We sell home-care products under our own brand and have them made under contract. Customers recovering from a stroke ask for a powered glove that exercises a paralysed right hand at home.

1. It fits adult right hands 180 to 195 mm long. A helper must be able to put it on a limp or clenched hand.
2. It closes every digit into a fist and opens it slightly past straight, in 2 s or less at the fastest setting.
3. The hand can hold a ball, cup or brush meanwhile, up to 0.1 kg per digit.
4. No finger joint may be driven with more than 0.25 N m, even if the controls fail.
5. When power fails or is switched off, the glove lets go of the hand.
6. The user can leave any digit out of the exercise by hand, without tools. If the control for this is a turned one, it takes 0.4 N m against its stop.
7. Speed and strength each have nine steps, readable at a glance.
8. The part on the hand weighs under 250 g, and everything together under 850 g.
9. Anything that stands on the table fits in 150 x 140 x 70 mm when disconnected, and may stand 1 m from the hand.
10. It runs 1.4 hours on a charge. It charges from our existing 5 V, 2 A adapter with a 5.5 x 2.1 mm barrel plug.
11. The part on the hand gets sweaty and is wiped with a damp cloth.
12. We expect 30,000 a year. It is a middle-priced product: cost counts, but after safety.
13. The maker is a sewing and plastics-moulding contractor. Moulds are affordable at this volume. Only one sewing station can reach inside narrow pieces, so keep its work to one stage.

---

**What a fist asks for**

The heaviest case is a long finger held level with its object at the tip. The last anchor lies 79 mm from the knuckle, so 0.1 kg asks 0.1 x 9.81 x 0.079 = 0.077 N m. With the cloth and the wearer's own finger I count 0.10 N m. The little finger reaches 54 mm and needs about 0.065 N m. The ceiling is 0.25 N m.

I take a fist as 90° at the knuckle, 100° at the middle joint and 70° at the last.

**Air on the hand, electrics on the table**

Cords pulled by motors are the obvious rival. A cord only pulls, so driving five digits both ways takes ten cords. From a box 1 m away they also need ten conduits. Motors on the hand would bring wiring into a glove that is wiped wet.

Air needs one hose. A bellows on the back of each digit lengthens under pressure while the cloth beneath stretches far less, so the digit curls. Vacuum shortens the bellows and opens the hand. The palm side carries only cloth, so the hand can hold the object. The cloth is the hinge and the wearer's finger is the guide, so there are no pivots to line up with the joints.

**Sizing the bellows**

The large bellows is 17 mm over the crests and 11 mm at the roots. Its mean diameter of 14 mm gives 154 mm², or 13.1 N at 85 kPa, the strongest step. The axis lies 11 mm above the cloth, 11.5 mm from the middle of the backing, so a straight finger gets 13.1 x 0.0115 = 0.15 N m. The opening folds take some back. I estimate 0.13 N m in a fist, still to be tested.

The little finger's bellows is 15.4 mm over the crests and 9 mm at the roots. It gives 9.9 N and 0.11 N m straight, and an estimated 0.07 N m in a fist. That barely covers the little finger, and not a long one, which needs 0.10 N m.

In a fist the bellows' axis runs round all three joints: 1.57 x 11.5 + 1.75 x 16 + 1.22 x 14 = 63 mm. The 21 folds from the index knuckle to the tip each unfold by about 4.8 mm, at least 100 mm in all.

The folds are PP-EPDM elastomer, extrusion blow-moulded with a 0.5 mm wall. Silicone would stretch more easily, but it can't be welded to a polypropylene fitting. Here every neck is heat-welded to one, so a digit is a single vessel. Each digit has two or three sections, 14 in all from eight moulds, joined by nine couplers. One long tube per digit would need only four moulds and no couplers. That is the first saving to try.

**Keeping the thrust out of the fingertip**

If the bellows pushed on a closed finger pocket, it would push the pocket off. So the thrust returns through the cloth: the orange backing, a 1 mm neoprene laminate that is firm along the fingers, and the 2 mm back panel that it is sewn to. An acetal shoe at the tip passes the load into the backing, and one at the root into the panel. The seam between the two carries it all and needs a pull test. At 90 kPa the thrust is 13.9 N, 11 mm above the cloth, and tries to tip the shoe over its toe. A sewn tail puts the last stitches 15 mm from that edge, where they see 13.9 x 11 / 15 = 10 N, or 14 N with the folds swollen.

Between the shoes, 26 collars snap onto sewn feet and hold the bellows down. Glue would save parts, but a leaking actuator could not then be changed; clips can be cut off and replaced.

The backing is one die-cut piece. Beside the ring finger it is slit to the knuckles, so the ring and little fingers bend alone. The other two webs stretch. Two palm flaps, a strap and a wrist band close with hook tape, so the palm opens wide for a clenched hand.

**Leaving a digit out**

Five more solenoids could do this, but in the table box they would need five hoses to the hand, and on the hand they would need wiring. Instead each digit has a small plug valve with a 21 mm handle, which lies along the tube when open. The plug turns 90° in a silicone sleeve that its stem squeezes by 14%.

A plain plug would trap the air of a digit that is shut under pressure, and keep it bent. So the plug has a groove 0.5 mm deep, formed by a slide in the mould. When shut, it opens the bellows to the room by the plug's slotted tail, while the manifold's side stays closed.

At 0.4 N m the stop lug, 3.6 mm from the axis, sees 110 N on about 2 mm², or 55 MPa. Acetal yields near 65 MPa.

**Pump, vent and limit**

One bought diaphragm pump gives 10 l/min, +150 kPa and -55 kPa. At 150 kPa a finger would get 0.27 N m, over the ceiling. A relief valve set at 90 kPa sits in the line to the glove and brings it down to about 0.16 N m, before the folds swell. The controller's strongest step stays under it, at 85 kPa.

Two three-port solenoids choose between filling and emptying. A third connects the glove to the circuit only while it has current. Without current it opens the glove to the room both ways.

The manifold under the wrist band is welded ABS with 1.8 mm walls. Its widest face sees about 0.5 x 0.09 x 20² / 1.8² = 5.6 MPa.

**The table box**

The pump lies in a rubber sleeve, with the solenoids and pack beside it. The board stands above them on posts, 7 mm clear of the pump head. Hanging the board in the lid would tie the two halves together with leads. Instead all of it sits in the lower shell, where it can be piped, wired and tried in the open.

Leads end in keyed plugs: two ways for pump and solenoids, three for the pack, four for the switch and five for the jack. No plug fits another kind's header. Two of the four keys set speed and strength, two digits show them, and a pressure sensor on the board closes the loop. No wire enters the glove.

Branch tubes are 6 x 4 mm polyurethane, in no arc under R15. Two tight turns in the box use thick silicone, which bends to R10. The 8 x 5 mm hose is about 1.2 m long and ends in a brass plug with an O-ring and a union nut.

**How 30,000 a year are made**

- Clips, feet, shoes, valves, manifold and shells are injection-moulded, with draft and snaps formed in the tool.
- Flat cloth, foam and straps are cut on steel-rule dies. Shaped cloth is heat-set over forms.
- The plug, nut and socket that join hose and box are turned brass, because they carry threads and an O-ring groove.

**Order of work and service**

The glove's flaps and strap are sewn on first. The sleeves, feet and shoes then follow in one stage at the post machine, with nothing airtight on the glove yet. Actuators are welded and leak-tested apart, laid on their feet and clipped down. Valves, manifold, band and the thumb's loop of tube follow. In the box come the panel fittings, the air circuit and pack, their straps, the board, the plugs and the lid. Four screws from below open it again.

**Check against the brief**

1. Fit: to be tested at both hand sizes. On the long fingers the free cloth between feet lets the knuckle and middle joint shift by at least 5 mm, but the last joint only by 3 mm. The thumb and little finger allow at least 3 to 4 mm. The palm opens fully, but a clenched finger must still be coaxed into a sleeve up to 58 mm deep. Unless a helper manages that in a trial, the sleeves must open on the palm side.
2. Fist and stretch: to be tested. Total travel is enough, but the folds right over a joint must hold what it needs. With its collars evenly spaced, a long finger would have four folds over the middle joint, which hold 19 mm of the 28 mm needed at 100°. So the collar before that joint stands three folds further back, and seven folds hold 7 x 4.8 = 34 mm, a fifth to spare. The four at its knuckle hold 19 mm for 18 mm, and the thumb's three 14 mm for 13 mm; both need another fold if the test falls short. Three folds at the thumb's end joint would hold 14 of the 1.40 x 16 = 22 mm needed at 80°, and three at the little finger's middle joint, with 7.6 mm of wall in each 2.2 mm, 3 x 5.4 = 16 of 28 mm. So the collar without a coupler beside each is left out, which gives them eight and six folds, or 38 and 32 mm; the longer free spans need a test for bowing, which would add torque. Bellows, tubes and manifold hold about 100 ml with the hand straight and 140 ml in a fist, so closing at 85 kPa takes 1.85 x 140 - 100 = 160 ml of free air. In 2 s the pump moves 330 ml at open flow, and less against pressure. Opening gets at most 0.055 x 154 x 0.0115 = 0.10 N m at -55 kPa, and its time has still to be worked out.
3. Payload: to be tested. The estimate is enough on a long finger, 0.13 against 0.10 N m. On the little finger, 0.07 against 0.065 N m has too little margin to show it; a wider bellows may be needed.
4. Torque limit: to be tested. The moulded size gives 0.16 N m at 90 kPa. Fully unfolded, the soft folds swell by 0.09 x 7 x 7.4 / (3.7 x 7) = 18%, which brings it to 0.16 x 1.18² = 0.22 N m. A relief valve set at 100 kPa would allow 0.18 x 1.20² = 0.26 N m, and one at 120 kPa 0.21 x 1.24² = 0.32 N m, both past the limit. The valve's own spread and any bowing of the bellows come on top, so the margin is small. The same sum reaches 0.25 N m at 98 kPa: the valve must hold less than that at full pump flow, or be set lower.
5. Letting go: met. Open digits empty through the third solenoid, whose 2.2 mm bore passes 380 ml/s at 100 m/s, for 0.9 x 140 = 126 ml, and one shut under pressure through the groove in its own valve. It gives off about 0.9 x 140 / 5 = 25 ml, and the groove's 0.5 mm² passes 50 ml/s at 100 m/s, so it lets go within about a second. The valve still needs a leak test, open and shut.
6. Leaving a digit out: not shown. The handle needs no tool, but only the tubes hold the valve against the turn, so it needs a mount on the back panel. The 0.4 N m stop has little margin and is to be tested; if it yields, the lug must be taller.
7. Nine steps: to be tested. One 14 mm digit shows each setting, but the control isn't drawn, nor its steps set.
8. Mass: met in total; 675 g is budgeted and the parts add up to about 730 g, both under 850 g. The glove's own 250 g is to be tested by weighing.
9. Table box: met, 135 x 127 x 62 mm over socket, feet and keys, of 150 x 140 x 70 mm, with a 1.2 m hose for 1 m.
10. Running time: to be tested. A new pack gives 19.2 Wh / 13 W = 1.48 h, which leaves little margin for the controller and ageing, so the pack needs cells above 2600 mAh. The charging socket fits the adapter, but the boost charger that a 7.4 V pack needs isn't in the model yet.
11. Wiping: met outside, no electrics on the hand. Wiping sweat out of the closed sleeves has to be tried.
12. Cost: not costed; due before moulds are ordered.
13. Post-machine work: met. The flaps and strap are on before the sleeves, so sleeves, feet and shoes take one stage. With the flaps sewn on between sleeves and feet, the glove would go to that machine twice.

The bellows' life is the main unknown. Fully unfolded at 90 kPa the wall carries 0.09 x 7 x 7.4 / 3.7 = 1.3 MPa round the tube, which stretches a 7 MPa elastomer by nearly a fifth. It needs a cycling test.

design.py (build123d, millimetres) builds the pieces and their assembly, and ends with product, the parts list, where each made piece names the folder of its shop programs. Its other words: bodies: what moves as one, the first standing still; joins: how the copies of a body hold; joints: a tree, each at 0 in the pose drawn; stops: copies that meet at the end of a range; cables: drawn only; order: each copy with the way it comes from, and how far; show: about six seconds of the product at work; stands: false if it is held, hung or bolted down; mounted: what a wall, door or bench holds; slings: cloth or cord fast to two bodies; bends: pressed aside as the other moves; limbs: a latch, tab or flap that bends as part of its piece; yearly: how many are made in a year; spec: the ratings, loads, sizes and flows of such a product; drives: what moves each axis; tools: tool points with their payload. Part 1 of 3:

FILE: design.py
"""Pneumatic hand rehabilitation glove, right hand, with its pump unit."""

import functools
import math
from itertools import accumulate

from build123d import *


ON_Z = (Align.CENTER, Align.CENTER, Align.MIN)
DRAFT = 1
TAPER = math.tan(math.radians(DRAFT))

# ---- The glove: Z runs from the cuff's edge to the fingertips, the back of the hand faces -Y, the thumb lies at -X
CUFF_HEIGHT = 60  # above the table, as it is worn
CLOTH, BACKING = 2, 1  # neoprene laminate, and the thinner one of the orange backing and the sleeves
BACK_Y = -23
WRIST_W, WRIST_R = 78, 20
SIDE_SEAM_Y, SIDE_SEAM_TURN = 1, 6  # back and palm meet on a plane, turned toward the thumb
# z, little finger's side, flat of the back from and to, ball of the thumb x and y, heel of the hand x and y
HAND_ROWS = [
    (-8, 39, -19, 19, -19, 23, 19, 23),
    (48, 39, -19, 19, -19, 23, 19, 23),
    (64, 39, -24, 26, -24, 26, 19, 23),
    (80, 42, -30, 33, -33, 28, 22, 21),
    (96, 47, -34, 39, -44, 27, 27, 17),
    (112, 54, -35, 45, -55, 24, 35, 12),
    (128, 60, -35, 50, -66, 21, 42, 8),
]
ROW_STEP = 8
CUFF_EDGE = [(-46, 13), (-25, 6), (0, 0), (22, 1), (46, 6)]
SEAM = [(-90, 96), (-64, 115), (-48, 121), (-30, 124), (0, 124), (22, 121), (40, 112), (64, 98)]
ZIGZAG_FROM, ZIGZAG_TO, ZIGZAG_PITCH, ZIGZAG_H = -74, 46, 3, 5
THREAD_W, THREAD_H, STITCH_D, HEM, EDGE_STITCH, BINDING_D = 0.6, 0.3, 0.35, 3, 1.5, 1.6
THENAR_FLAP = [(-95, -5), (18, -5), (18, 52), (-28, 84), (-50, 113), (-66, 114), (-95, 98)]
PALM_FLAP = [(70, -5), (1, -5), (1, 47), (-24, 49), (-20, 78), (20, 82), (44, 94), (70, 84)]
STRAP_FROM, STRAP_TO, STRAP_W = (-56, 98), (20, 61), 18
HOOK_TAPE_L, HOOK_TAPE_W, HOOK_TAPE_T, FLAP_TAPES, STRAP_TAPE = 20, 16, 0.6, [(9.5, 15), (9.5, 36)], 8

# Bellows, and the anchors that tie them to the cloth
LARGE, SMALL = (8.5, 5.5, 2.6, 0.8, 0.4), (7.7, 4.5, 2.2, 0.8, 0.25)
BELLOWS_WALL, LAND_R, LAND_WALL, KNOB_R = 0.5, 4.5, 0.8, 5.8
# its folds, and how many lie between each two lands; an end bellows is shut by a knob
BELLOWS = {
    "Root bellows": (LARGE, (5, 4, 4)), "Bellows": (LARGE, (1, 7)), "End bellows": (LARGE, (4, 5)),
    "Small root bellows": (SMALL, (4, 4, 4)), "Small bellows": (SMALL, (3, 3)), "Small end bellows": (SMALL, (6,)),
    "Thumb bellows": (LARGE, (5, 3, 3, 3)), "Short end bellows": (LARGE, (3, 5)),
}
LIFT = 11  # of the bellows' axis above the cloth
COLLAR_R, SMALL_COLLAR_R, COLLAR_L, CAP_L, FOOT_W, FOOT_H, FOOT_R = LARGE[0], 7, 6.5, 10, 14.6, 6, 0.5
LEG_X, LEG_PLAY, LEG_FLEX, CATCH_Y, CATCH, CATCH_L, SADDLE_Y, SOLE_T, CAP_WALL = 5.6, 0.1, 0.6, 8.4, 0.5, 3, 3.5, 1.2, 1.3
LEG_END, FOOT_TOP, FOOT_FLOOR, GROOVE_END = LIFT - SOLE_T - 2 * LEG_PLAY, LIFT - FOOT_H, LIFT - SOLE_T, CAP_L - COLLAR_L / 2 - CAP_WALL
EYE_D, EYES, SEW_POCKET, TAIL_L, TAIL_EYE_AT = 1.4, (3.6, 2.6), (5.4, 4.4), 7, 2
NIPPLE_BORE, STOP_L, LEAD_IN, FLANGE_R, FLANGE_L = 5.6, 0.8, 0.4, 6.5, 2
CORING_W, CORING_ANGLE, COLLAR_WEB = 1.4, 230, 1.5
NIPPLE_R = LAND_R - BELLOWS_WALL
# the joints: name, number of the anchor before it, depth under the cloth's face, range from stretched back to a closed fist
FINGER_JOINTS = [("MCP", 2, BACKING / 2, (-20, 90)), ("PIP", 4, 5, (-5, 100)), ("DIP", -2, 3, (-10, 70))]
THUMB_JOINTS = [("MCP", 3, 3, (-15, 55)), ("IP", 4, 5, (-15, 80))]
LONG = ["Root bellows", "Bellows", "End bellows"]
# root x and z, splay of each bellows, its kind, and the joints
# The back of the hand is drawn flat, so the roots stand a full bellows' width apart
DIGITS = {
    "thumb": ((0, 0), (2, -2), ["Thumb bellows", "Short end bellows"], THUMB_JOINTS),
    "index": ((-26, 93), (0, 3, 4), LONG, FINGER_JOINTS),
    "middle": ((-8, 95.5), (12, 16, 19), LONG, FINGER_JOINTS),
    "ring": ((8, 82.5), (16, 24, 34), [*LONG[:2], "Short end bellows"], FINGER_JOINTS),
    "little": ((25, 82.5), (20, 30, 41), ["Small root bellows", "Small bellows", "Small end bellows"], FINGER_JOINTS),
}
FINGERS = list(DIGITS)[1:]
BARE_LANDS = [("thumb", 5), ("little", 4)]  # anchors without foot and collar, so that the folds on both sides open over the joint

# The orange backing and the sleeves under it
FINGER_W, TIP_R, BLEND_R = 22, 7.5, 12
STRIPS = {"index": (1.5, 1, 11, FINGER_W), "middle": (17, 1, 11, FINGER_W), "ring": (33, 2.5, 12.5, FINGER_W), "little": (45, 5.5, 11.5, 24.5)}  # splay, the tip's place outside and beyond the last anchor, its width
# x, z and radius of the corners after each finger. Beside the ring finger the cloth is slit down to the knuckles, under the bellows, so that a finger bends alone
NOTCHES = {
    "index": [(-12, 160, 3), (-4.5, 160, 3)],
    "middle": [(14, 151, BLEND_R), (8, 129.4, 1.4), (10.9, 128.6, 1.4), (18.5, 151, 3)],
    "ring": [(27.2, 124.5, 1.4), (29.8, 122.9, 1.4)],
    "little": [(50, 120, 30), (42, 104, 0)],
}
THUMB_EDGE = [(-72, 104), (-93.5, 144), (-95.5, 151), (-94.5, 158), (-90.5, 163), (-86, 163.5), (-81, 160.5), (-73, 153), (-65, 144.5), (-56.5, 136.5), (-48.5, 133.5), (-41, 136), (-36.5, 144), (-34.5, 157)]  # x, z
THUMB_ROOT, THUMB_YAW, THUMB_LEAN, THUMB_ROLL = (-42.5, -9, 63), 12.5, 29, 45
THUMB_FLAT, THUMB_R, THUMB_BEND, WEB_R = 10, 20, 40, 30  # half the flat under the anchors, the curve from it into the web, and the one from the web to the knuckles
# length, width, depth, taper, tip and edge radius; the thumb's is 81 mm round inside at its mouth
SLEEVE_SIZES = {"thumb": (40, 24, 24, 14, 11, 9), **dict.fromkeys(FINGERS, (58, FINGER_W, 18, 5, TIP_R, 7)), "little": (39, 20, 15, 5, TIP_R, 7)}
THUMB_SLEEVE_TIP, SLEEVE_SLIT, TIP_ALLOWANCE, SEAM_SQUEEZE = (1, 107), 2, 6, 0.5  # the stitches squeeze backing and allowance by a quarter
FAR = 260  # beyond every edge of the glove

# Tubes, valves and manifold
TUBE_D, TUBE_BORE, HOSE_D, HOSE_BORE = 6, 4, 8, 5  # the tube bends to R15, and lies in no tighter arc
ELBOW_TUBE_D, ELBOW_TUBE_BORE = 7, 3.5  # thick silicone, which bends to R10, for the two tight turns in the pump unit
BARB_L, BARB_LAND, BARB_GRIP, BARB_RISE = 5.5, 2.5, 0.4, 0.6
TAIL_BARBS, FERRULE_D, FERRULE_BORE, FERRULE_L = 2, 8.6, 7.8, 10
INSERT_D, INSERT_CREST, INSERT_BORE, INSERT_L, INSERT_HEAD_D, INSERT_HEAD_H, HOSE_INSIDE = 5.6, 6.4, 3.2, 12.5, 9, 1.2, 2.5
BARREL_D, BARREL_TOP, BARREL_END, PORT_X, HANDLE_L, HANDLE_W, HANDLE_H, HUB_TOP = 8.6, 6, -6.6, 4.6, 21, 3.6, 3.2, 10
BARREL_STEPS, BARREL_STEP = (3.2, 4.4), 0.25
VALVE_BORE, STEM_D, PORT_D, PLAY, GLAND_Z, JOURNAL_Z, LUG_ANGLE, LUG_H = 6, 4.2, 2.1, 0.2, -2.9, 4, 100, 2
SEAL_D, SEAL_BORE, SEAL_L, SEAL_PORT, SEAL_KEY_W, SEAL_KEY_R = 6.1, 4, 5, 2.4, 1.4, 3.5
BLEED_W, BLEED_D, BLEED_END, BLEED_L = 0.8, 0.5, -3.5, 3.2  # the plug's groove, from under the sleeve up to its port
HOOK, HOOK_W, HOOK_L, PRONG_GAP, NIB, NIB_L = 0.5, 2.6, 1.5, 2, 0.15, 0.7
VALVE_Z, VALVE_LEAN, VALVE_TURN = 55, 5, 90
FINGER_VALVES = [(-26, 12), (-10.4, 13), (5.2, 16), (21.2, 30)]  # x and roll; they lean toward the thumb, and each lies on one arc to its nipple
THUMB_VALVE, THUMB_VALVE_AIM, THUMB_VALVE_ROLL = (-45.5, -18.5, 26), (-6, 10), -42
BOX_X, BOX_Z, BOX_W, BOX_L, BOX_H, BOX_WALL, BOX_R, BOX_END_R = 0, 7, 57, 20, 16, 1.8, 4, 9
THUMB_PORT_X, HOSE_PORT_X, SPOUT_D, SPOUT_L = 3, 15, 11.2, 10
RIDGE_H = 0.4
PORT_Y, VALVE_Y = BACK_Y - BOX_H / 2, BACK_Y - LIFT
HOSE_SLACK = (11, 34)
BAND_Z, BAND_W, BAND_END_X, BAND_END_R = 28.5, 29, 0, 6
COVER_W, COVER_X, COVER_DROP, STITCH_GAP = 31, -24, 9, 4.5

# ---- The pump unit and all that is in it; Z from its underside, the connections face -Y
UNIT_X, UNIT_L, UNIT_W, UNIT_H, UNIT_R, EDGE_R = 190, 135, 115, 57, 24, 6
SPLIT_Z, WALL, LIP_H, RIB, RIB_SPAN = 36, 2.2, 1.5, 1.5, 12
VENTS, VENT_PITCH, VENT_W, VENT_L, VENT_H = 8, 6, 2, 20, 7
FEET, FOOT_D, FOOT_T = (76, 60), 10, 3
SHELL_SCREWS, WELL_D = (106, 86), 6.2
SCREW_D, SCREW_L, SCREW_HEAD_D, SCREW_HEAD_H, PILOT_D, CLEAR_D, BOSS_D = 2.9, 9.5, 5.5, 2.4, 2.3, 3.3, 6
WASHER_D, WASHER_BORE, WASHER_T = 9, 3.2, 0.8
AIR_Z, AIR_Y, AIR_PITCH, VENT_VALVE_Y, LINK_TUBE_L = 20.5, -3, 14, -31, 13
PUMP_X, MOTOR_D, MOTOR_L, HEAD_D, HEAD_L = 7.5, 28, 38, 34, 30
MOUNT_X, MOUNT_L, MOUNT_WALL, MOUNT_GRIP, LUG_Y, LUG_W, LUG_T, LUG_SQUEEZE = -44.5, 24, 2.5, 0.8, 23.5, 13, 3, 0.5
SOLENOID_W, SOLENOID_HEAD_L, SOLENOID_COIL_L, CLAMP_GAP = 13, 7, 13, 10.5
SOLENOID_PINS = [(1.5, 5.5), (-1.5, 5.5)]
CROSS_HUB, CROSS_BORE, CROSS_STUB, RELIEF_D, RELIEF_H = 5.6, 2.2, 2.5, 8, 14
SENSOR_H, SPIGOT_D, SPIGOT_BORE, SENSOR_TUBE_D, SENSOR_TUBE_BORE, SENSOR_AT, SENSOR_SLACK = 3.5, 3, 1.4, 5, 2.5, (43, 31.5), (2, 4)
PACK_X, PACK_Y, PACK_L, PACK_W, PACK_H, PACK_PLAY, PACK_STOP, PACK_PLATE_Y = -4, 35.5, 68, 37, 19, 0.5, 8, 41.5
PLATE_T, PLATE_W, PAD_L, PAD_W, PAD_T, PAD_GAP, PAD_X = 2, 12, 10, 12, 3, 2, 27
SOCKET_X, JACK_X, SWITCH_X = -18, -37, 12
SOCKET_AF, SOCKET_FLANGE, SOCKET_FACE, SOCKET_THREAD, SOCKET_PITCH, SOCKET_NECK, SOCKET_RELIEF, SOCKET_BORE, KEEPER_H = 14, 3, 12, 10, 0.75, 8, 8.8, 2.5, 2
UNION_THREAD, UNION_PITCH, UNION_RELIEF, UNION_D, UNION_REACH, UNION_LIP = 12, 1, 10.4, 15, 7, 1.5
NOSE_D, NOSE_L, PLUG_COLLAR_D, PLUG_COLLAR_L, PLUG_NECK_D, PLUG_NECK_L, PLUG_BORE = 7.4, 5.5, 10.6, 3, 7.6, 2.5, 3
ORING_BORE, ORING_CORD, GROOVE_D, GROOVE_W, GROOVE_AT, SEAT_D, RELIEF_W, BREAK = 5, 1.5, 5.1, 2, 3, 7.5, 1.5, 0.7
JACK_THREAD, SWITCH_CUT = 8, (19.2, 12.9)  # the panel cut-outs of a 5.5 x 2.1 jack and a 21 x 15 rocker
BOARD_L, BOARD_W, BOARD_Y, BOARD_T, BOARD_TOP = 100, 76, 0, 1.6, 46
BOARD_SCREWS = [(-32, -33), (46, -20.5), (46, 21), (-46, 33)]
KEYPAD_PEG_X, KEYPAD_PEG_D, KEYPAD_EAR = 31.5, 2.5, 5
KEY_Y, KEY_PITCH, KEY_D, KEY_PROUD, KEY_GAP, TACT_H, KEYPAD_L, KEYPAD_W, KEYPAD_WALL = -14, 14, 9, 1.5, 0.4, 5, 58, 17, 1.2
WINDOW_Y, WINDOW_L, WINDOW_W, FASCIA_T, FASCIA_MARGIN = 10, 34, 16, 0.5, 9
DISPLAY_L, DISPLAY_W, DISPLAY_H = 25, 19, 8
LEFT_PLUG_YS, RIGHT_PLUG_YS, SWITCH_PLUG_X, WIRE_D = (-14, 0, 11), (-11, 0, 11), 24, 1.3
PLUG_WAYS = {"Lead": 2, "Battery": 3, "Switch": 4, "Jack": 5}  # no plug fits a header of another kind
PLUG_PITCH, HEADER_L, HEADER_H, LEAD_PLUG_L, LEAD_PLUG_H, PLUG_OUT, PLUG_GRIP = 2.5, 11.5, 6.1, 7.5, 4.1, 2, 0.05  # JST XH, side entry


# ---- Places
GLOVE = Pos(0, 0, CUFF_HEIGHT)
THUMB = Pos(THUMB_ROOT) * Rot(0, 0, -THUMB_YAW) * Rot(0, -THUMB_LEAN, 0) * Rot(0, 0, -THUMB_ROLL)
ON_AXIS = Pos(0, -LIFT, 0)
ROOT_PORT = Rot(180, 0, 0) * Pos(0, 0, GROOVE_END - LEG_PLAY)


def lands(kind):
    """The middles of a bellows' lands, from its first."""
    (_, _, pitch, *_), bays = BELLOWS[kind]
    return [0, *accumulate(folds * pitch + COLLAR_L for folds in bays)]


def chain(digit):
    """Places on the cloth of a digit's anchors, and (first anchor, place) of each bellows; a coupler halves the angle between its two."""
    (x, z), splays, kinds, _ = DIGITS[digit]
    turns = [splays[0], *((a + b) / 2 for a, b in zip(splays, splays[1:])), splays[-1]]
    neck = Pos(0, 0, COLLAR_L / 4)
    anchors, bellows = [(THUMB if digit == "thumb" else Pos(x, BACK_Y, z)) * Rot(0, turns[0], 0)], []
    for splay, kind, before, after in zip(splays, kinds, turns, turns[1:]):
        place = anchors[-1] * neck * Rot(0, splay - before, 0) * neck.inverse()
        bellows.append((len(anchors) - 1, place))
        anchors += [place * Pos(0, 0, along) for along in lands(kind)[1:]]
        anchors[-1] *= neck.inverse() * Rot(0, after - splay, 0) * neck
    return anchors, bellows


ANCHORS = {digit: chain(digit)[0] for digit in DIGITS}
STRETCHES = {digit: chain(digit)[1] for digit in DIGITS}
TIPS = {
    "thumb": THUMB * Pos(THUMB_SLEEVE_TIP[0], 0, THUMB_SLEEVE_TIP[1]),
    **{finger: Pos(ANCHORS[finger][-1].position) * Rot(0, splay, 0) * Pos(outside, 0, beyond) for finger, (splay, outside, beyond, _) in STRIPS.items()},
}
SLEEVES = {digit: tip * Pos(0, BACKING - SEAM_SQUEEZE, 0) * Rot(-90, 0, 0) for digit, tip in TIPS.items()}
BACKING_AXES = Rot(0, 26, 0) * Rot(7, 0, 0) * Rot(0, 0, -45)  # the backing's own: its flaps part square to X and Y, and their roots lie square to Z
UPRIGHT = Rot(90, 0, 0) * Rot(0, 0, 90)  # a valve's plug toward -Y, its ports along Z
VALVES = [Pos(THUMB_VALVE) * Rot(*THUMB_VALVE_AIM, THUMB_VALVE_ROLL) * UPRIGHT, *(Pos(x, VALVE_Y, VALVE_Z) * Rot(0, -VALVE_LEAN, roll) * UPRIGHT for x, roll in FINGER_VALVES)]
BOX = Pos(BOX_X, PORT_Y, BOX_Z)
LID_Z = BOX_Z + BOX_L + RIDGE_H + BOX_WALL
PORT_XS = [x + (VALVE_Z + PORT_X - LID_Z) / 2 * math.tan(math.radians(VALVE_LEAN)) for x, _ in FINGER_VALVES]


def spot(place, x=0.0, y=0.0, z=0.0):
    return (place * Pos(x, y, z)).position


def flat(point):
    return point.X, point.Z


def way(degrees):
    return Vector(math.cos(math.radians(degrees)), math.sin(math.radians(degrees)))


def front_prism(sketch):
    """What lies before and behind an outline in x and z."""
    return extrude(Plane.XZ * sketch, amount=45, both=True, mode=Mode.PRIVATE)


def onto(form, point):
    """Where the form's back lies at this x and z, and its normal there."""
    return min(form.find_intersection_points(Axis((point.X, -FAR, point.Y), (0, 1, 0))), key=lambda hit: hit[0].Y)


def polygon(corners):
    with BuildSketch() as outline:
        Polygon(*corners, align=None)
    return outline.sketch


# ---- The hand's form: sections of (point, heading), from the little finger's side over the back to the thumb, and on over the palm
def row_at(z):
    low, high = next((a, b) for a, b in zip(HAND_ROWS, HAND_ROWS[1:]) if z <= b[0])
    return [a + (b - a) * (z - low[0]) / (high[0] - low[0]) for a, b in zip(low[1:], high[1:])]


def on_side_seam(x):
    return Vector(x, SIDE_SEAM_Y - x * math.tan(math.radians(SIDE_SEAM_TURN)))


def back_stations(z):
    side, left, right = row_at(z)[:3]
    frame = Plane(THUMB)
    heading = math.degrees(math.atan2(frame.y_dir.Y, frame.y_dir.X)) + 90
    corner = Vector(WRIST_R - WRIST_W / 2, BACK_Y + WRIST_R) + way(heading + 90) * WRIST_R
    flare = min(max((z - HAND_ROWS[1][0]) / (HAND_ROWS[2][0] - HAND_ROWS[1][0]), 0), 1)
    facet = []
    for across in (THUMB_FLAT * min(z / HAND_ROWS[3][0], 1), -THUMB_FLAT):
        edge = spot(THUMB, across)
        edge += frame.z_dir * ((z - edge.Z) / frame.z_dir.Z)
        facet.append((corner + way(heading) * (len(facet) - 0.5)) * (1 - flare) + Vector(edge.X, edge.Y) * flare)
    rise = on_side_seam(facet[1].X).Y - facet[1].Y
    thumb_side = facet[1].X - rise * 0.18
    return [(on_side_seam(side), 270 - SIDE_SEAM_TURN), (Vector(right, BACK_Y), 180), (Vector(left, BACK_Y), 180), (facet[0], heading), (facet[1], heading), (on_side_seam(thumb_side), 90 - SIDE_SEAM_TURN)]


def palm_stations(z):
    ball, heel = Vector(*row_at(z)[3:5]), Vector(*row_at(z)[5:])
    heading = math.degrees(math.atan2((heel - ball).Y, (heel - ball).X))
    first, *_, last = back_stations(z)
    return [last, (ball, heading), (heel, heading), (first[0], first[1] - 360)]


def sweep_through(stations, grow, z):
    """Lines and fair curves through the stations, each grown outward by its amount."""
    points = [point + way(heading + 90) * g + Vector(0, 0, z) for (point, heading), g in zip(stations, grow)]
    edges = []
    for a, b, (_, enter), (_, leave) in zip(points, points[1:], stations, stations[1:]):
        if enter == leave:
            edges.append(Edge.make_line(a, b))
            continue
        corner = a + way(enter) * ((b - a).cross(way(leave)).Z / way(enter).cross(way(leave)).Z)
        half = math.cos(math.radians(enter - leave) / 2)
        pull = 4 / 3 * half / (1 + half)
        edges.append(Edge.make_bezier(a, a + (corner - a) * pull, b + (corner - b) * pull, b))
    return edges


@functools.cache
def hand_form(stations, outer, inner=None):
    """Half of the hand, grown by outer at each station; with inner, only the layer between the two."""
    wires = []
    for z in range(HAND_ROWS[0][0], HAND_ROWS[-1][0] + 1, ROW_STEP):
        slants = [math.hypot(1, (b - a).dot(way(heading + 90)) / 4) for (a, heading), (b, _) in zip(stations(max(z - 4, HAND_ROWS[0][0])), stations(z))]
        skin = sweep_through(stations(z), [g * slant for g, slant in zip(outer, slants)], z)
        if inner:
            lining = sweep_through(stations(z), [g * slant for g, slant in zip(inner, slants)], z)
            skin += [Edge.make_line(skin[-1] @ 1, lining[-1] @ 1), *(edge.reversed() for edge in lining[::-1]), Edge.make_line(lining[0] @ 0, skin[0] @ 0)]
        else:
            skin.append(Edge.make_line(skin[-1] @ 1, skin[0] @ 0))
        wires.append(Wire(skin))
    return Solid.make_loft(wires)


def back_outline():
    with BuildSketch() as outline:
        with BuildLine():
            seam, cuff = Spline(*SEAM), Spline(*CUFF_EDGE)
            Polyline(seam @ 0, (SEAM[0][0], CUFF_EDGE[0][1]), cuff @ 0)
            Polyline(seam @ 1, (SEAM[-1][0], CUFF_EDGE[-1][1]), cuff @ 1)
        make_face()
    return outline.sketch


def flap_outline(corners):
    with BuildSketch() as outline:
        Polygon(*corners, align=None)
        fillet(outline.vertices().filter_by(lambda v: v.Y > WRIST_R and abs(v.X) < 60 and (v.X, v.Y) != corners[2]), 9)
        add(back_outline(), mode=Mode.INTERSECT)
    return outline.sketch


def strap_outline():
    with BuildSketch() as outline:
        SlotCenterPoint((Vector(STRAP_FROM) + Vector(STRAP_TO)) / 2, STRAP_TO, STRAP_W)
    return outline.sketch


# piece: half of the hand, height of its inner face over the hand's form at each station, outline
PANELS = {
    "Back panel": (back_stations, (-CLOTH,) * 6, back_outline),
    "Thenar flap": (palm_stations, (-CLOTH,) * 4, lambda: flap_outline(THENAR_FLAP)),
    "Palm flap": (palm_stations, (0, 0, 0, -CLOTH), lambda: flap_outline(PALM_FLAP)),
    "Palm strap": (palm_stations, (-1, CLOTH, CLOTH, 0), strap_outline),
}


def hand_panel(name):
    stations, inner, outline = PANELS[name]
    with BuildPart() as panel:
        add(hand_form(stations, tuple(g + CLOTH for g in inner), inner))
        add(front_prism(outline()), mode=Mode.INTERSECT)
    return panel.part


def make_back_panel():
    return hand_panel("Back panel")


def make_thenar_flap():
    return hand_panel("Thenar flap")


def make_palm_flap():
    return hand_panel("Palm flap")


def make_palm_strap():
    return hand_panel("Palm strap")


def make_hook_tape():
    with BuildPart() as tape:
        with BuildSketch(Plane.XZ):
            RectangleRounded(HOOK_TAPE_W, HOOK_TAPE_L, 2)
        extrude(amount=HOOK_TAPE_T / 2, both=True)
    return tape.part


def on_palm(x, z, height):
    """A point of the flat between the ball of the thumb and the heel of the hand."""
    (ball, heading), (heel, _) = palm_stations(z)[1:3]
    return ball + (heel - ball) * ((x - ball.X) / (heel - ball).X) + way(heading + 90) * height + Vector(0, 0, z)


def hook_tapes():
    """Two under the palm flap's free edge, one under each end of the band, one under the strap's."""
    along = (Vector(STRAP_FROM) - Vector(STRAP_TO)).normalized()
    x, z = tuple(Vector(STRAP_TO) + along * STRAP_TAPE)[:2]
    middle = on_palm(x, z, CLOTH)
    length, width = (on_palm(x + step.X, z + step.Y, CLOTH) - middle for step in (along, along.rotate(Axis.Z, -90)))
    strap = Plane(middle, x_dir=width - length * (width.dot(length) / length.dot(length)), z_dir=length).location
    band = [Pos(on_palm(BAND_END_X - HOOK_TAPE_W / 2 - 1, BAND_Z, height)) for height in (0, CLOTH + HOOK_TAPE_T / 4)]
    return [*(Pos(on_palm(*place, 0)) for place in FLAP_TAPES), *band, strap]


# ---- The orange backing: one die-cut cloth for all five digits. It lies flat on the fingers, and curves twice toward the thumb, without stretching.
# Like all neoprene it is joined edge to edge: cemented to the back panel, and sewn with a zigzag across the seam
def backing_bends():
    """Axis, outer radius and angle of each curve, the thumb's first. A curve starts at its axis' -Y and runs toward -X."""
    thumb = Plane(THUMB * Pos(THUMB_FLAT, THUMB_R) * Rot(0, 0, THUMB_BEND))
    centre, inward = thumb.origin + thumb.y_dir * (WEB_R - THUMB_R), Vector(0, 1, 0)
    centre += thumb.x_dir * ((BACK_Y + WEB_R - centre.Y) / thumb.x_dir.Y)
    along = thumb.y_dir.cross(inward)
    return [(thumb, THUMB_R, THUMB_BEND), (Plane(centre, x_dir=inward.cross(along), z_dir=along), WEB_R, thumb.y_dir.get_angle(inward))]


@functools.cache
def backing_form(grow):
    """What lies under the backing's face."""
    with BuildPart() as form:
        for (axis, radius, angle), mode in zip(backing_bends(), (Mode.ADD, Mode.INTERSECT)):
            with BuildSketch(axis):
                with BuildLine():
                    bow = CenterArc((0, 0), radius + grow, 270 - angle, angle)
                    Polyline(bow @ 1, bow @ 1 + (bow % 1) * FAR, (0, FAR), bow @ 0 - (bow % 0) * FAR, bow @ 0)
                make_face()
            extrude(amount=FAR, both=True, mode=mode)
    return form.part


def strip_corners(finger):
    """Round a finger's sleeve, from the thumb's side."""
    length, width = SLEEVE_SIZES[finger][:2]
    corners = [(-width / 2, -length, BLEND_R), (width / 2 - STRIPS[finger][3], 0, TIP_R), (width / 2, 0, TIP_R), (width / 2, -length, BLEND_R)]
    return [(*flat(spot(TIPS[finger], x, 0, z)), radius) for x, z, radius in corners]


def backing_edge():
    """The free edge in x and z, from the back panel round the thumb and the fingers, and back to it."""
    corners = [corner for finger in FINGERS for corner in (*strip_corners(finger), *NOTCHES[finger])]
    points = [Vector(x, z) for x, z, _ in corners]
    with BuildLine() as edge:
        Line(*THUMB_EDGE[:2])
        run = Spline(*THUMB_EDGE[1:], points[0])
        for before, point, after, (_, _, radius) in zip(points, points[1:], points[2:], corners[1:]):
            enter, leave = (point - before).normalized(), (after - point).normalized()
            setback = radius * math.tan(math.radians(enter.get_angle(leave) / 2))
            run = Line(run @ 1, point - enter * setback)
            run = TangentArc(run @ 1, point + leave * setback, tangent=enter)
        Line(run @ 1, points[-1])
    return edge.wire()


def backing_face():
    edge = backing_edge()
    with BuildSketch() as outline:
        with BuildLine():
            add(edge)
            Line(edge @ 1, edge @ 0)
        make_face()
        add(back_outline(), mode=Mode.SUBTRACT)
    return (backing_form(0) & front_prism(outline.sketch)).faces().filter_by(lambda face: face.normal_at().Y < -0.1)


def make_backing():
    with BuildPart() as cloth:
        thicken([BACKING_AXES.inverse() * face for face in backing_face()], amount=-BACKING)
    return cloth.part


def sleeve_form(digit, grow):
    """A digit under its backing (z = 0), running on past the sleeve's mouth; the tip lies at the origin and points to -Y."""
    length, width, depth, taper, tip_r, edge_r = SLEEVE_SIZES[digit]
    slope = math.tan(math.radians(taper))
    with BuildPart() as form:
        with BuildSketch(Plane.YZ):
            Polygon((-grow, -5), (length + 15, -5), (length + 15, depth + 15 * slope + grow), (-grow, depth - length * slope + grow), align=None)
        extrude(amount=width / 2 + grow, both=True)
        fillet(edges().filter_by(Axis.Z).group_by(Axis.Y)[0], tip_r + grow)
        fillet(faces().sort_by(Axis.Z)[-1].edges().sort_by(Axis.Y)[:-1], edge_r + grow)
        split(bisect_by=Plane.XY.offset(-grow))
    return form.part


def sleeve_opening(digit):
    """Between the edges that are turned in as seam allowance; they nearly meet, so the feet are sewn through both layers."""
    length = SLEEVE_SIZES[digit][0]
    with BuildSketch() as outline:
        with Locations((0, TIP_ALLOWANCE + length)):
            SlotOverall(2 * length, SLEEVE_SLIT, rotation=90)
    return outline.sketch


def sleeve(digit):
    with BuildPart() as pocket:
        add(sleeve_form(digit, 0))
        split(bisect_by=Plane.XZ.offset(-SLEEVE_SIZES[digit][0]))
        add(sleeve_form(digit, -BACKING), mode=Mode.SUBTRACT)
        extrude(sleeve_opening(digit), amount=CLOTH, both=True, mode=Mode.SUBTRACT)
    return pocket.part


def make_finger_sleeve():
    return sleeve("index")


def make_little_sleeve():
    return sleeve("little")


def make_thumb_sleeve():
    return sleeve("thumb")


# ---- Wrist band: round the cuff and over the manifold, anticlockwise seen from the fingertips; its tail crosses the cuff's opening and hooks onto its other end
def tangent(a, b):
    """Heading and length of the straight run from one turn (centre, radius) to the next."""
    run = Vector(b[0]) - Vector(a[0])
    lean = math.asin((a[1] - b[1]) / run.length)
    return math.degrees(math.atan2(run.Y, run.X) + lean), run.length * math.cos(lean)


CUFF_X, CUFF_Y = WRIST_W / 2 - WRIST_R, BACK_Y + WRIST_R
LAP_Y = CLOTH + HOOK_TAPE_T / 2 - CUFF_Y
BOX_TURNS = [((BOX_X + side * (BOX_W / 2 - BOX_R), BACK_Y - BOX_H + BOX_R), BOX_R) for side in (-1, 1)]
BAND_TURNS = [((BAND_END_X, -CUFF_Y), WRIST_R), ((-CUFF_X, -CUFF_Y), WRIST_R), ((-CUFF_X, CUFF_Y), WRIST_R), *BOX_TURNS, ((CUFF_X, CUFF_Y), WRIST_R), ((CUFF_X + 0.5, LAP_Y), WRIST_R), ((-CUFF_X, LAP_Y), WRIST_R)]
COVER_TURN = (BOX_TURNS[1][0], BOX_R + CLOTH)
COVER_TURNS = [((COVER_X, COVER_TURN[0][1]), COVER_TURN[1]), COVER_TURN, (tuple(Vector(COVER_TURN[0]) + way(tangent(*BAND_TURNS[4:6])[0]) * COVER_DROP)[:2], COVER_TURN[1])]


def taut(turns, layer=0.0):
    """A line drawn taut round the turns, a layer further out; a negative radius is a hollow. The first and the last turn only mark its ends."""
    headings = [tangent(a, b)[0] for a, b in zip(turns, turns[1:])]
    runs = [[Vector(centre) + way(heading - 90) * (radius + layer) for centre, radius in pair] for heading, *pair in zip(headings, turns, turns[1:])]
    edges = [Edge.make_line(*runs[0])]
    for before, after, heading in zip(runs, runs[1:], headings):
        edges += [Edge.make_tangent_arc(before[1], way(heading), after[0]), Edge.make_line(*after)]
    return edges


def skin(turns, thickness):
    near, far = taut(turns), taut(turns, thickness)
    return Face(Wire([*near, *far, Edge.make_line(near[0] @ 0, far[0] @ 0), Edge.make_line(near[-1] @ 1, far[-1] @ 1)]))


def wrapped(turns, width):
    with BuildPart() as strip:
        with BuildSketch():
            add(skin(turns, CLOTH))
        extrude(amount=width / 2, both=True)
    return strip.part


def make_wrist_band():
    with BuildPart() as band:
        add(wrapped(BAND_TURNS, BAND_W))
        fillet(edges().filter_by(Axis.Y).filter_by(lambda edge: edge.center().Y > WRIST_R), BAND_END_R)
    return band.part


def make_manifold_cover():
    return wrapped(COVER_TURNS, COVER_W)


def zigzag(points, height):
    """A thread's track to and fro, from each point up by height to half way to the next."""
    track = [p for a, b in zip(points, points[1:]) for p in (Vector(a), (Vector(a) + Vector(b)) / 2 + Vector(0, height))]
    lift = Vector(0, THREAD_W * height / ZIGZAG_PITCH)
    return polygon([*(p - lift for p in track), *(p + lift for p in track[::-1])])


def make_seam_thread():
    seam = Spline(*SEAM)
    count = round(seam.length / ZIGZAG_PITCH)
    points = [p - Vector(0, ZIGZAG_H / 2 + THREAD_W) for p in (seam @ (k / count) for k in range(count)) if ZIGZAG_FROM < p.X < ZIGZAG_TO]
    with BuildPart() as thread:
        add(backing_form(THREAD_H))
        add(front_prism(zigzag(points, ZIGZAG_H)), mode=Mode.INTERSECT)
        add(backing_form(0), mode=Mode.SUBTRACT)
    return thread.part


def make_cover_thread():
    length = COVER_TURN[0][0] - COVER_X - 2
    count = round(length / ZIGZAG_PITCH)
    with BuildPart() as thread:
        with BuildSketch(Plane.XZ):
            for side in (-1, 1):
                add(zigzag([(length * k / count, (side * STITCH_GAP - 1) / 2) for k in range(count + 1)], 1))
            with Locations((THREAD_W / 2, 0), (length - ZIGZAG_PITCH / 2 - THREAD_W / 2, 0)):
                Rectangle(2 * THREAD_W, STITCH_GAP + 1)
        extrude(amount=THREAD_H)
    return thread.part


# ---- Actuators: blown sections of bellows, the last shut by a knob, joined by hollow couplers inside the collars. Every neck is heat-welded all round, so a digit is one vessel
def is_shut(kind):
    return "end" in kind.lower()


def fold_turns(kind):
    """The outside of a bellows in r and z, as turns."""
    (crest_r, root_r, pitch, crest_round, root_round), bays = BELLOWS[kind]
    hollow = lambda r, z: ((r + root_round, z), -root_round)
    crest = lambda r, z: ((r - crest_round, z), crest_round)
    middles = lands(kind)
    turns = [hollow(LAND_R, STOP_L / 2)]
    for folds, middle in zip(bays, middles):
        for k in range(2 * folds + 1):
            z = middle + (COLLAR_L + k * pitch) / 2
            turns.append(crest(crest_r, z) if k % 2 else hollow(root_r if 0 < k < 2 * folds else LAND_R, z))
    if not is_shut(kind):
        return [*turns, hollow(LAND_R, middles[-1] - STOP_L / 2)]
    return [*turns, hollow(LAND_R, middles[-1] + COLLAR_L / 2), *(crest(r, middles[-1] + GROOVE_END - LEG_PLAY - crest_round) for r in (KNOB_R, crest_round))]


def land_sections(kind):
    """The plain lands stay thicker than the folds, and so stand under vacuum."""
    with BuildSketch() as sections:
        with Locations(*[(LAND_R - LAND_WALL, middle) for middle in lands(kind)[1:None if is_shut(kind) else -1]]):
            Rectangle(LAND_WALL - BELLOWS_WALL / 2, COLLAR_L, align=(Align.MIN, Align.CENTER))
    return sections.sketch


def bellows(kind):
    with BuildPart() as tube:
        with BuildSketch(Plane.XZ):
            add(skin(fold_turns(kind), -BELLOWS_WALL))
            add(land_sections(kind))
        revolve(axis=Axis.Z)
    return tube.part


def make_root_bellows():
    return bellows("Root bellows")


def make_bellows():
    return bellows("Bellows")


def make_end_bellows():
    return bellows("End bellows")


def make_small_root_bellows():
    return bellows("Small root bellows")


def make_small_bellows():
    return bellows("Small bellows")


def make_small_end_bellows():
    return bellows("Small end bellows")


def make_thumb_bellows():
    return bellows("Thumb bellows")


def make_short_end_bellows():
    return bellows("Short end bellows")


def turned(points):
    """A body of revolution about Z from (r, z) corners."""
    with BuildPart() as body:
        with BuildSketch(Plane.XZ):
            Polygon(*points, align=None)
        revolve(axis=Axis.Z)
    return body.part


def barb_line(bore, count=1):
    """(r, z) from root to tip of a nipple for a tube of that bore; each barb has a square back."""
    stem = (bore + BARB_GRIP) / 2
    barbs = [corner for k in range(count) for corner in ((stem, k * BARB_L), (stem, k * BARB_L + BARB_LAND), (stem + BARB_RISE / 2, k * BARB_L + BARB_LAND))]
    return [*barbs, (bore / 2, count * BARB_L)]


def barb(bore, count=1):
    return turned([(0, 0), *barb_line(bore, count), (0, count * BARB_L)])


def port(d, depth):
    """The cored way through a nipple, d across at its tip, and on for depth behind its root."""
    return turned([(0, BARB_L), (d / 2, BARB_L), (d / 2 + (BARB_L + depth) * TAPER, -depth), (0, -depth)])


def nipple_line():
    """(r, z) from a collar's middle: the neck's stop, and the seat that it is welded to."""
    return [(LAND_R - LEG_PLAY, STOP_L / 2), (NIPPLE_R, STOP_L / 2), (NIPPLE_R, COLLAR_L / 2), (NIPPLE_R - LEAD_IN, COLLAR_L / 2 + LEAD_IN), (NIPPLE_BORE / 2, COLLAR_L / 2 + LEAD_IN)]


def make_coupler():
    half = nipple_line()
    return turned([*half, (NIPPLE_BORE / 2 - 0.06, 0), *((r, -z) for r, z in half[::-1])])


def make_root_nipple():
    """Its flange stands between the root clip and the toe of the shoe, which takes the thrust."""
    back, front, lean = ROOT_PORT.position.Z, ROOT_PORT.position.Z + FLANGE_L, FLANGE_R * TAPER
    with BuildPart() as nipple:
        add(turned([(0, back), (TUBE_D / 2, back), (FLANGE_R, back + lean), (FLANGE_R, front - lean), (LAND_R - LEG_PLAY, front), *nipple_line(), (NIPPLE_BORE / 2 - 0.1, front), (0, front)]))
        with Locations(ROOT_PORT):
            add(barb(TUBE_BORE))
            add(port(PORT_D, FLANGE_L), mode=Mode.SUBTRACT)
    return nipple.part


def catch_windows():
    with BuildSketch() as windows:
        with GridLocations(2 * (LEG_X + LEG_PLAY), 0, 2, 1):
            Rectangle(2 * (CATCH + LEG_PLAY), CATCH_L + 2 * LEG_PLAY)
    return windows.sketch


def anchor(toe=0.0, tail=0.0, hollows=()):
    """Sewn to the cloth like a four-hole button; the bellows then lies in its saddle, and the collar's legs snap into its two windows."""
    slot, saddle, sole = LEG_X + LEG_PLAY, LAND_R - LEG_FLEX, Plane.XZ.offset(-LIFT)
    with BuildPart() as foot:
        with BuildSketch(sole):
            with Locations((0, (toe - tail) / 2)):
                Rectangle(FOOT_W, tail + COLLAR_L + toe)
        extrude(amount=FOOT_H, taper=DRAFT)
        fillet(edges().filter_by(Axis.Z).group_by(Axis.Y)[0], FOOT_R)
        for hollow in hollows:
            add(hollow, mode=Mode.SUBTRACT)
        with BuildSketch(sole):
            Rectangle(2 * LAND_R, COLLAR_L)
        extrude(amount=LIFT - SADDLE_Y, taper=DRAFT)
        with BuildSketch():
            Polygon((saddle - FOOT_FLOOR * TAPER, 0), (slot + CATCH, 0), (slot + CATCH, FOOT_TOP), (slot + 0.04, FOOT_TOP + 0.9), (slot, FOOT_FLOOR), (saddle, FOOT_FLOOR), align=None)
            mirror(about=Plane.YZ)
            Circle(LAND_R)
        extrude(amount=COLLAR_L / 2 + LEG_PLAY, both=True, mode=Mode.SUBTRACT)
        with BuildSketch(Plane.XZ.offset(-FOOT_FLOOR)):
            RectangleRounded(*SEW_POCKET, 0.6)
        extrude(amount=FOOT_FLOOR, taper=-DRAFT, mode=Mode.SUBTRACT)
        with BuildSketch(sole):
            with GridLocations(*EYES, 2, 2):
                Circle(EYE_D / 2)
            add(catch_windows())
        extrude(amount=LIFT - CATCH_Y, mode=Mode.SUBTRACT)
    return foot.part


def make_collar_foot():
    return anchor()


def make_end_shoe():
    """The foot at each end of an actuator. Its toe backs the legs and the nipple's flange; its tail is sewn down under the folds, so the thrust can't pitch it over."""
    heel = -COLLAR_L / 2 - TAIL_L
    with BuildPart() as groove:  # for the knob or the flange
        with BuildSketch(Plane.XZ.offset(-FOOT_TOP)):
            Rectangle(2 * LAND_R, GROOVE_END, align=(Align.CENTER, Align.MIN))
        extrude(amount=FOOT_TOP - FOOT_FLOOR, taper=DRAFT)
    with BuildPart() as over_tail:  # a trough between two sloping cheeks, with a row of eyes
        with BuildSketch(Plane.YZ):
            Polygon((0, heel), (FOOT_FLOOR - SOLE_T / 2, heel), (FOOT_TOP, -COLLAR_L / 2 - CAP_WALL), (0, -COLLAR_L / 2), align=None)
        extrude(amount=FOOT_W, both=True)
        with BuildSketch():
            Circle(FOOT_FLOOR)
        extrude(amount=heel)
        split(bisect_by=Plane((0, LIFT, -COLLAR_L / 2), z_dir=(0, -TAPER, -1)))
        with BuildSketch(Plane.XZ.offset(-LIFT)):
            with Locations((0, heel + TAIL_EYE_AT)), GridLocations(EYES[0], 0, 4, 1):
                Circle(EYE_D / 2)
        extrude(amount=FOOT_H)
    return anchor(CAP_L - COLLAR_L, TAIL_L, (groove.part, over_tail.part))


def arch(radius):
    """Round above the axis, and opening a little toward the cloth."""
    with BuildSketch() as outline:
        Circle(radius)
        Polygon((-radius, 0), (radius, 0), (radius + 2 * LIFT * TAPER * 0.6, 2 * LIFT), (-radius - 2 * LIFT * TAPER * 0.6, 2 * LIFT), align=None)
    return outline.sketch


def hood(radius, depth, length):
    """Round above the axis, with sides that run straight down to that depth, drafted both ways from a collar's middle."""
    with BuildPart() as blank:
        for z in (-COLLAR_L / 2, 0, length - COLLAR_L / 2):
            inset = abs(z) * TAPER * 0.6
            with BuildSketch(Plane.XY.offset(z)):
                with BuildLine():
                    crown = CenterArc((0, 0), radius - inset, 180, 180)
                    Polyline(crown @ 1, (radius - inset, depth - inset), (inset - radius, depth - inset), crown @ 0)
                make_face()
        loft(ruled=True)
    return blank.part


def legs():
    """The solid blank of a clip, with its two catches."""
    with BuildPart() as blank:
        add(hood(LEG_X, LEG_END, COLLAR_L))
        with BuildSketch():
            Polygon((LEG_X - 0.5, CATCH_Y), (LEG_X + CATCH, CATCH_Y), (LEG_X + CATCH, CATCH_Y + 0.2), (LEG_X - 0.1, LEG_END - 0.05), (LEG_X - 0.5, LEG_END - 0.05), align=None)
            mirror(about=Plane.YZ)
        extrude(amount=CATCH_L / 2, both=True)
    return blank.part


def clip(radius):
    rim = radius - COLLAR_L / 2 * TAPER * 0.6
    with BuildPart() as body:
        add(turned([(0, -COLLAR_L / 2), (rim, -COLLAR_L / 2), (radius, 0), (rim, COLLAR_L / 2), (0, COLLAR_L / 2)]))
        add(hood(FOOT_W, FOOT_TOP - LEG_PLAY, COLLAR_L), mode=Mode.INTERSECT)
        add(legs())
        extrude(arch(LAND_R), amount=COLLAR_L, both=True, taper=-DRAFT * 0.6, mode=Mode.SUBTRACT)
    return body.part


def coring(floor):
    """A groove in a large collar's face, behind the first fold, that keeps its walls even."""
    with BuildPart() as groove:
        with BuildSketch(Plane.XY.offset(-COLLAR_L / 2)):
            SlotArc(Edge.make_circle((LAND_R + COLLAR_R) / 2, start_angle=270 - CORING_ANGLE / 2, end_angle=270 + CORING_ANGLE / 2), CORING_W)
        extrude(amount=COLLAR_L / 2 - floor, taper=2 * DRAFT)
    return groove.part


def make_collar():
    groove = coring(COLLAR_WEB / 2)
    with BuildPart() as ring:
        add(clip(COLLAR_R))
        add([groove, groove.mirror(Plane.XY)], mode=Mode.SUBTRACT)
    return ring.part


def make_small_collar():
    """On the little finger, and as the clip at every digit's root."""
    return clip(SMALL_COLLAR_R)


def cap_core():
    """The seat of the last land, and the groove for the knob behind it."""
    start, lean = COLLAR_L / 2, 3 * LIFT * TAPER * 0.6
    with BuildPart() as core:
        extrude(arch(KNOB_R + LEG_PLAY), amount=CAP_L)
        with BuildSketch(Plane.YZ):
            Polygon((-LIFT, start + lean * 2 / 3), (2 * LIFT, start - lean / 3), (2 * LIFT, GROOVE_END + lean * 2 / 3), (-LIFT, GROOVE_END - lean / 3), align=None)
        extrude(amount=COLLAR_R, both=True, mode=Mode.INTERSECT)
        extrude(arch(LAND_R), amount=COLLAR_L / 2 + lean, both=True)
    return core.part


def cap(radius):
    """A collar that is shut toward +Z; its nose lies on the toe of the shoe."""
    with BuildPart() as body:
        add(hood(radius, FOOT_TOP - LEG_PLAY / 2, CAP_L))
        fillet(faces().sort_by(Axis.Z)[-1].edges().filter_by(lambda edge: edge.center().Y < FOOT_TOP - 1), 0.6)
        add(legs())
        add(cap_core(), mode=Mode.SUBTRACT)
    return body.part


def make_tip_cap():
    with BuildPart() as body:
        add(cap(COLLAR_R))
        add(coring(0), mode=Mode.SUBTRACT)
    return body.part


def make_small_tip_cap():
    return cap(SMALL_COLLAR_R)


# ---- Finger valve: a plug cock in a keyed, greased silicone sleeve, with a detent open and shut; open with its handle along the tube
def sector(start, end, radius):
    return polygon([(0, 0), *(way(start + (end - start) * k / 4) * radius for k in range(5))])


def nibs(tip, count):
    """V-shaped ribs round the plug's tail, out to the radius tip."""
    with BuildSketch() as outline:
        with PolarLocations(tip, count, 90):
            Polygon((0, -0.08), (0, 0.08), (-0.7, 0.78), (-0.7, -0.78), align=None)
    return outline.sketch


def valve_bore():
    """The sleeve's gland with its lead-in, keyway and shoulder, and the bearing of the plug's tail with the detent's four grooves."""
    seat, tail, lean = VALVE_BORE / 2, (STEM_D + PLAY) / 2, 0.6 * TAPER
    with BuildPart() as bore:
        add(turned([(0, BARREL_END), (tail, BARREL_END), (tail + 0.04, GLAND_Z - 1), (tail + 0.3, GLAND_Z), (seat + lean * GLAND_Z, GLAND_Z),
                    (seat + lean * BARREL_TOP, BARREL_TOP - 0.3), (seat + 0.35, BARREL_TOP), (0, BARREL_TOP)]))
        with BuildSketch(Plane.XY.offset(GLAND_Z)):
            Rectangle(SEAL_KEY_W, SEAL_KEY_R, align=(Align.CENTER, Align.MIN))
        extrude(amount=BARREL_TOP - GLAND_Z, taper=-DRAFT * 0.6)
        with BuildSketch(Plane.XY.offset(BARREL_END)):
            add(nibs(tail + NIB + 0.05, 4))
        extrude(amount=GLAND_Z - BARREL_END, taper=-DRAFT * 0.6)
    return bore.part

def make_valve_body():
    with BuildPart() as body:
        add(turned([(0, BARREL_END), (BARREL_D / 2 - 0.9, BARREL_END), (BARREL_D / 2 - 0.1, BARREL_END + 0.8), (BARREL_D / 2, 0), (BARREL_D / 2 - 0.1, BARREL_TOP), (0, BARREL_TOP)]))
        for k, z in enumerate(BARREL_STEPS):
            rim = BARREL_D / 2 + BARREL_STEP / (k + 1)
            add(turned([(0, -z), (rim - 0.04, -z), (rim, 0), (rim - 0.04, BARREL_STEPS[0]), (0, BARREL_STEPS[0])]))
        Cylinder(TUBE_D / 2, 2 * PORT_X, rotation=(0, 90, 0))
        with Locations(Plane.YZ.offset(PORT_X), Plane.ZY.offset(PORT_X)):
            add(barb(TUBE_BORE))
        add(valve_bore(), mode=Mode.SUBTRACT)
        with Locations(Plane.YZ):
            Hole(PORT_D / 2)
        with BuildSketch(Plane.XY.offset(BARREL_TOP)):  # the plug's lug runs a quarter turn in this notch
            add(sector(90 - VALVE_TURN - LUG_ANGLE / 2, 90 + LUG_ANGLE / 2, BARREL_D))
        extrude(amount=-LUG_H, mode=Mode.SUBTRACT)
    return body.part


def make_valve_seal():  # drawn free; the plug squeezes its wall by 14%, so it grows to 5.8 long and fills 80% of its gland
    with BuildPart() as seal:
        Cylinder(SEAL_D / 2, SEAL_L)
        Box(SEAL_KEY_W, SEAL_KEY_R, SEAL_L, align=(Align.CENTER, Align.MIN, Align.CENTER))
        Hole(SEAL_BORE / 2)
        with Locations(Plane.YZ):
            Hole(SEAL_PORT / 2)
    return seal.part


def hub_core():
    return turned([(0, JOURNAL_Z + 1), (1.4, JOURNAL_Z + 1), (1.9, HUB_TOP), (0, HUB_TOP)])


def make_valve_plug():
    stem, journal, hub = STEM_D / 2, (VALVE_BORE - PLAY) / 2, BARREL_D / 2 - 0.1
    shoulder, catch, crest = BARREL_TOP + PLAY / 2, BARREL_END - PLAY, (STEM_D + PLAY) / 2 + HOOK
    with BuildPart() as plug:
        with BuildSketch(Plane.XY.offset(shoulder)):
            Circle(hub)
            Circle(journal - 0.1, mode=Mode.SUBTRACT)
            add(sector(90 - LUG_ANGLE / 2, 90 + LUG_ANGLE / 2, BARREL_D), mode=Mode.INTERSECT)
        extrude(amount=PLAY / 2 - LUG_H)
        add(turned([(0, catch - HOOK_L), (stem - 0.3, catch - HOOK_L), (crest, catch - 0.4), (crest, catch), (stem, catch), (stem, JOURNAL_Z), (journal, JOURNAL_Z + 0.1), (journal, shoulder),
                    (hub, shoulder), (hub, HUB_TOP - 0.6), (hub - 0.5, HUB_TOP - 0.1), (0, HUB_TOP)]))
        with BuildSketch(Plane.YZ):
            with Locations((0, HUB_TOP - 0.5 - HANDLE_H / 2)):
                RectangleRounded(HANDLE_W, HANDLE_H, 0.8)
        extrude(amount=HANDLE_L / 2, both=True, taper=DRAFT)
        fillet([edge for face in faces().filter_by(Axis.X) for edge in face.edges() if abs(edge.center().X) > hub], 0.5)
        add(hub_core(), mode=Mode.SUBTRACT)
        with BuildSketch(Plane.XY.offset(catch)):  # each prong's nib climbs out of its groove at about 45 N mm, and is so low that the hook stays caught
            add(nibs((STEM_D + PLAY) / 2 + NIB, 2))
        extrude(amount=PLAY + NIB_L)
        with Locations(Plane.YZ, Plane.ZY):  # the port's edges are eased, so that they ride over the sleeve
            add(turned([(0, stem - 0.7), (PORT_D / 2 - 0.05, stem - 0.7), (PORT_D / 2 + 0.2, stem), (0, stem)]), mode=Mode.SUBTRACT)
        with BuildSketch(Plane.XY.offset(BLEED_END)):  # shut, this groove opens the bellows to the room by the slotted tail; open, the sleeve covers it
            Polygon((-BLEED_W / 2, stem - BLEED_D), (BLEED_W / 2, stem - BLEED_D), (BLEED_W, stem + 0.1), (-BLEED_W, stem + 0.1), align=None)
        extrude(amount=BLEED_L, mode=Mode.SUBTRACT)
        with BuildSketch(Plane.YZ):  # the port, and the slot between the two prongs that snap in behind the barrel
            Circle(PORT_D / 2)
            with Locations((0, GLAND_Z - 0.1 - SEAL_L)):
                SlotOverall(2 * SEAL_L, PRONG_GAP, rotation=90)
        extrude(amount=BARREL_D, both=True, mode=Mode.SUBTRACT)
        with Locations(*[(side * (HOOK_W + STEM_D) / 2, 0, BARREL_END) for side in (-1, 1)]):
            Box(STEM_D, BARREL_D, 2 * HOOK_L + 1, mode=Mode.SUBTRACT)
    return plug.part


# ---- Manifold: hose and thumb at its round end, four fingers in its welded lid
def box_form(inset):
    with BuildPart() as form:
        with BuildSketch(Plane.XY.offset(BOX_L)):
            Rectangle(BOX_W - 2 * inset, BOX_H - 2 * inset)
        extrude(amount=inset - BOX_L, taper=DRAFT / 2)
        fillet(edges().filter_by(Axis.Y).group_by(Axis.Z)[0], BOX_END_R - inset)
        fillet(edges().filter_by(lambda edge: abs(edge.center().Y) > BOX_H / 2 - inset - 1 and edge.center().Z < BOX_L - 1), BOX_R - inset)
    return form.part


THUMB_PORT, HOSE_PORT = (Pos(x - BOX_X, 0) * Rot(180, 0, 0) for x in (THUMB_PORT_X, HOSE_PORT_X))
HOSE_START = HOSE_PORT * Pos(0, 0, -BOX_WALL - HOSE_INSIDE)
LID_PORTS = [Pos(x - BOX_X, VALVE_Y - PORT_Y, BOX_WALL) for x in PORT_XS]


def box_core():
    with BuildPart() as core:
        add(box_form(BOX_WALL))
        add(THUMB_PORT * port(PORT_D, BOX_WALL + 1))
        add(HOSE_PORT * turned([(0, -BOX_WALL - 1), (HOSE_D / 2 + 0.06, -BOX_WALL - 1), (HOSE_D / 2 - 0.06, SPOUT_L - 1), (0, SPOUT_L - 1)]))
    return core.part


def make_manifold_body():
    """The hose runs right through the spout, which takes its side load."""
    with BuildPart() as body:
        add(box_form(0))
        with Locations(THUMB_PORT):
            add(barb(TUBE_BORE))
        with Locations(HOSE_PORT):
            add(turned([(0, -BOX_WALL), (SPOUT_D / 2 + 0.75, -BOX_WALL), (SPOUT_D / 2 + 0.7, 0), (SPOUT_D / 2 + 0.1, 0.6), (SPOUT_D / 2 - 0.1, SPOUT_L), (HOSE_D / 2 + 0.6, SPOUT_L), (HOSE_D / 2 - 0.06, SPOUT_L - 1), (0, SPOUT_L - 1)]))
        add(box_core(), mode=Mode.SUBTRACT)
    return body.part


def make_hose_insert():
    """Pressed into the hose from inside the open box: it squeezes the wall by a fifth in the spout, and flares the end behind it, so a pull only wedges it."""
    head, shank = INSERT_HEAD_D / 2, INSERT_D / 2
    return turned([(INSERT_BORE / 2 + 0.15, -INSERT_HEAD_H), (head, -INSERT_HEAD_H), (head, 0), (INSERT_CREST / 2, 0), (INSERT_CREST / 2 - 0.05, HOSE_INSIDE - 1), (shank + 0.05, HOSE_INSIDE),
                   (shank - 0.05, INSERT_L - 1.5), (HOSE_BORE / 2 - 0.1, INSERT_L), (INSERT_BORE / 2, INSERT_L)])


def make_manifold_lid():
    """Drawn before the ultrasonic weld, standing on its energy director: a ridge that melts into the middle of the body's rim."""
    with BuildPart() as lid:
        with BuildSketch():
            RectangleRounded(BOX_W, BOX_H, BOX_R)
        extrude(amount=BOX_WALL, taper=DRAFT)
        with BuildSketch():
            for inset, mode in ((BOX_WALL + 0.1, Mode.ADD), (BOX_WALL + 1.2, Mode.SUBTRACT)):
                RectangleRounded(BOX_W - 2 * inset, BOX_H - 2 * inset, BOX_R - inset, mode=mode)
        extrude(amount=-1.5 - RIDGE_H)
        with BuildSketch():
            for inset, mode in ((BOX_WALL / 2 - RIDGE_H, Mode.ADD), (BOX_WALL / 2 + RIDGE_H, Mode.SUBTRACT)):
                RectangleRounded(BOX_W - 2 * inset, BOX_H - 2 * inset, BOX_R - inset, mode=mode)
        extrude(amount=-RIDGE_H, taper=40)
        with Locations(*LID_PORTS):
            add(barb(TUBE_BORE))
            add(port(PORT_D, BOX_WALL), mode=Mode.SUBTRACT)
    return lid.part


# ---- Tubes; a nipple's place has its origin at the root and Z toward the tip
def tube(start, end, slack=(0, 0), d=TUBE_D, bore=TUBE_BORE):
    """Pushed onto both nipples, straight on for its slack beyond each, and in two arcs between."""
    a, b = spot(start, z=BARB_L + slack[0]), spot(end, z=BARB_L + slack[1])
    leave, arrive, span = Plane(start).z_dir, -Plane(end).z_dir, b - a
    with BuildPart() as pipe:
        with BuildLine():
            if span.cross(leave).length < 1e-6:
                Line(spot(start, z=0.2), spot(end, z=0.2))
            else:
                along = span.dot(leave + arrive)
                arm = span.dot(span) / (along + math.sqrt(along**2 + 2 * (1 - leave.dot(arrive)) * span.dot(span)))
                middle = (a + b + (leave - arrive) * arm) / 2
                Line(spot(start, z=0.2), a)
                bow = TangentArc(a, middle, tangent=leave)
                TangentArc(middle, b, tangent=bow % 1)
                Line(b, spot(end, z=0.2))
        with BuildSketch(Plane(start).offset(0.2)):
            Circle(d / 2)
            Circle(bore / 2, mode=Mode.SUBTRACT)
        sweep()
    return pipe.part


def valve_port(k, side):
    return VALVES[k] * Rot(0, 90 * side, 0) * Pos(0, 0, PORT_X)


def digit_tube(digit):
    return tube(ANCHORS[digit][0] * ON_AXIS * ROOT_PORT, valve_port(list(DIGITS).index(digit), 1))


def make_feed_tube():
    """10 mm are free between its barbs, so the valve swings with the hand."""
    return tube(Pos(), Pos(-PORT_XS[0], -VALVE_Y, -LID_Z) * valve_port(1, -1))


def make_thumb_loop():
    return tube(valve_port(0, -1), Pos(THUMB_PORT_X, PORT_Y, BOX_Z) * Rot(180, 0, 0))


# ---- Pump unit
UNIT = Pos(UNIT_X, PORT_Y + SOCKET_X, FOOT_T) * Rot(0, 0, -90)
ALONG_X, AGAINST_X, ALONG_Y, AGAINST_Y, DOWN = Rot(0, 90, 0), Rot(0, -90, 0), Rot(-90, 0, 0), Rot(90, 0, 0), Rot(180, 0, 0)
corners = lambda size: [(x * size[0] / 2, y * size[1] / 2) for x in (-1, 1) for y in (-1, 1)]
AIR_YS = [AIR_Y + side * AIR_PITCH / 2 for side in (-1, 1)]  # the pump's outlet and inlet
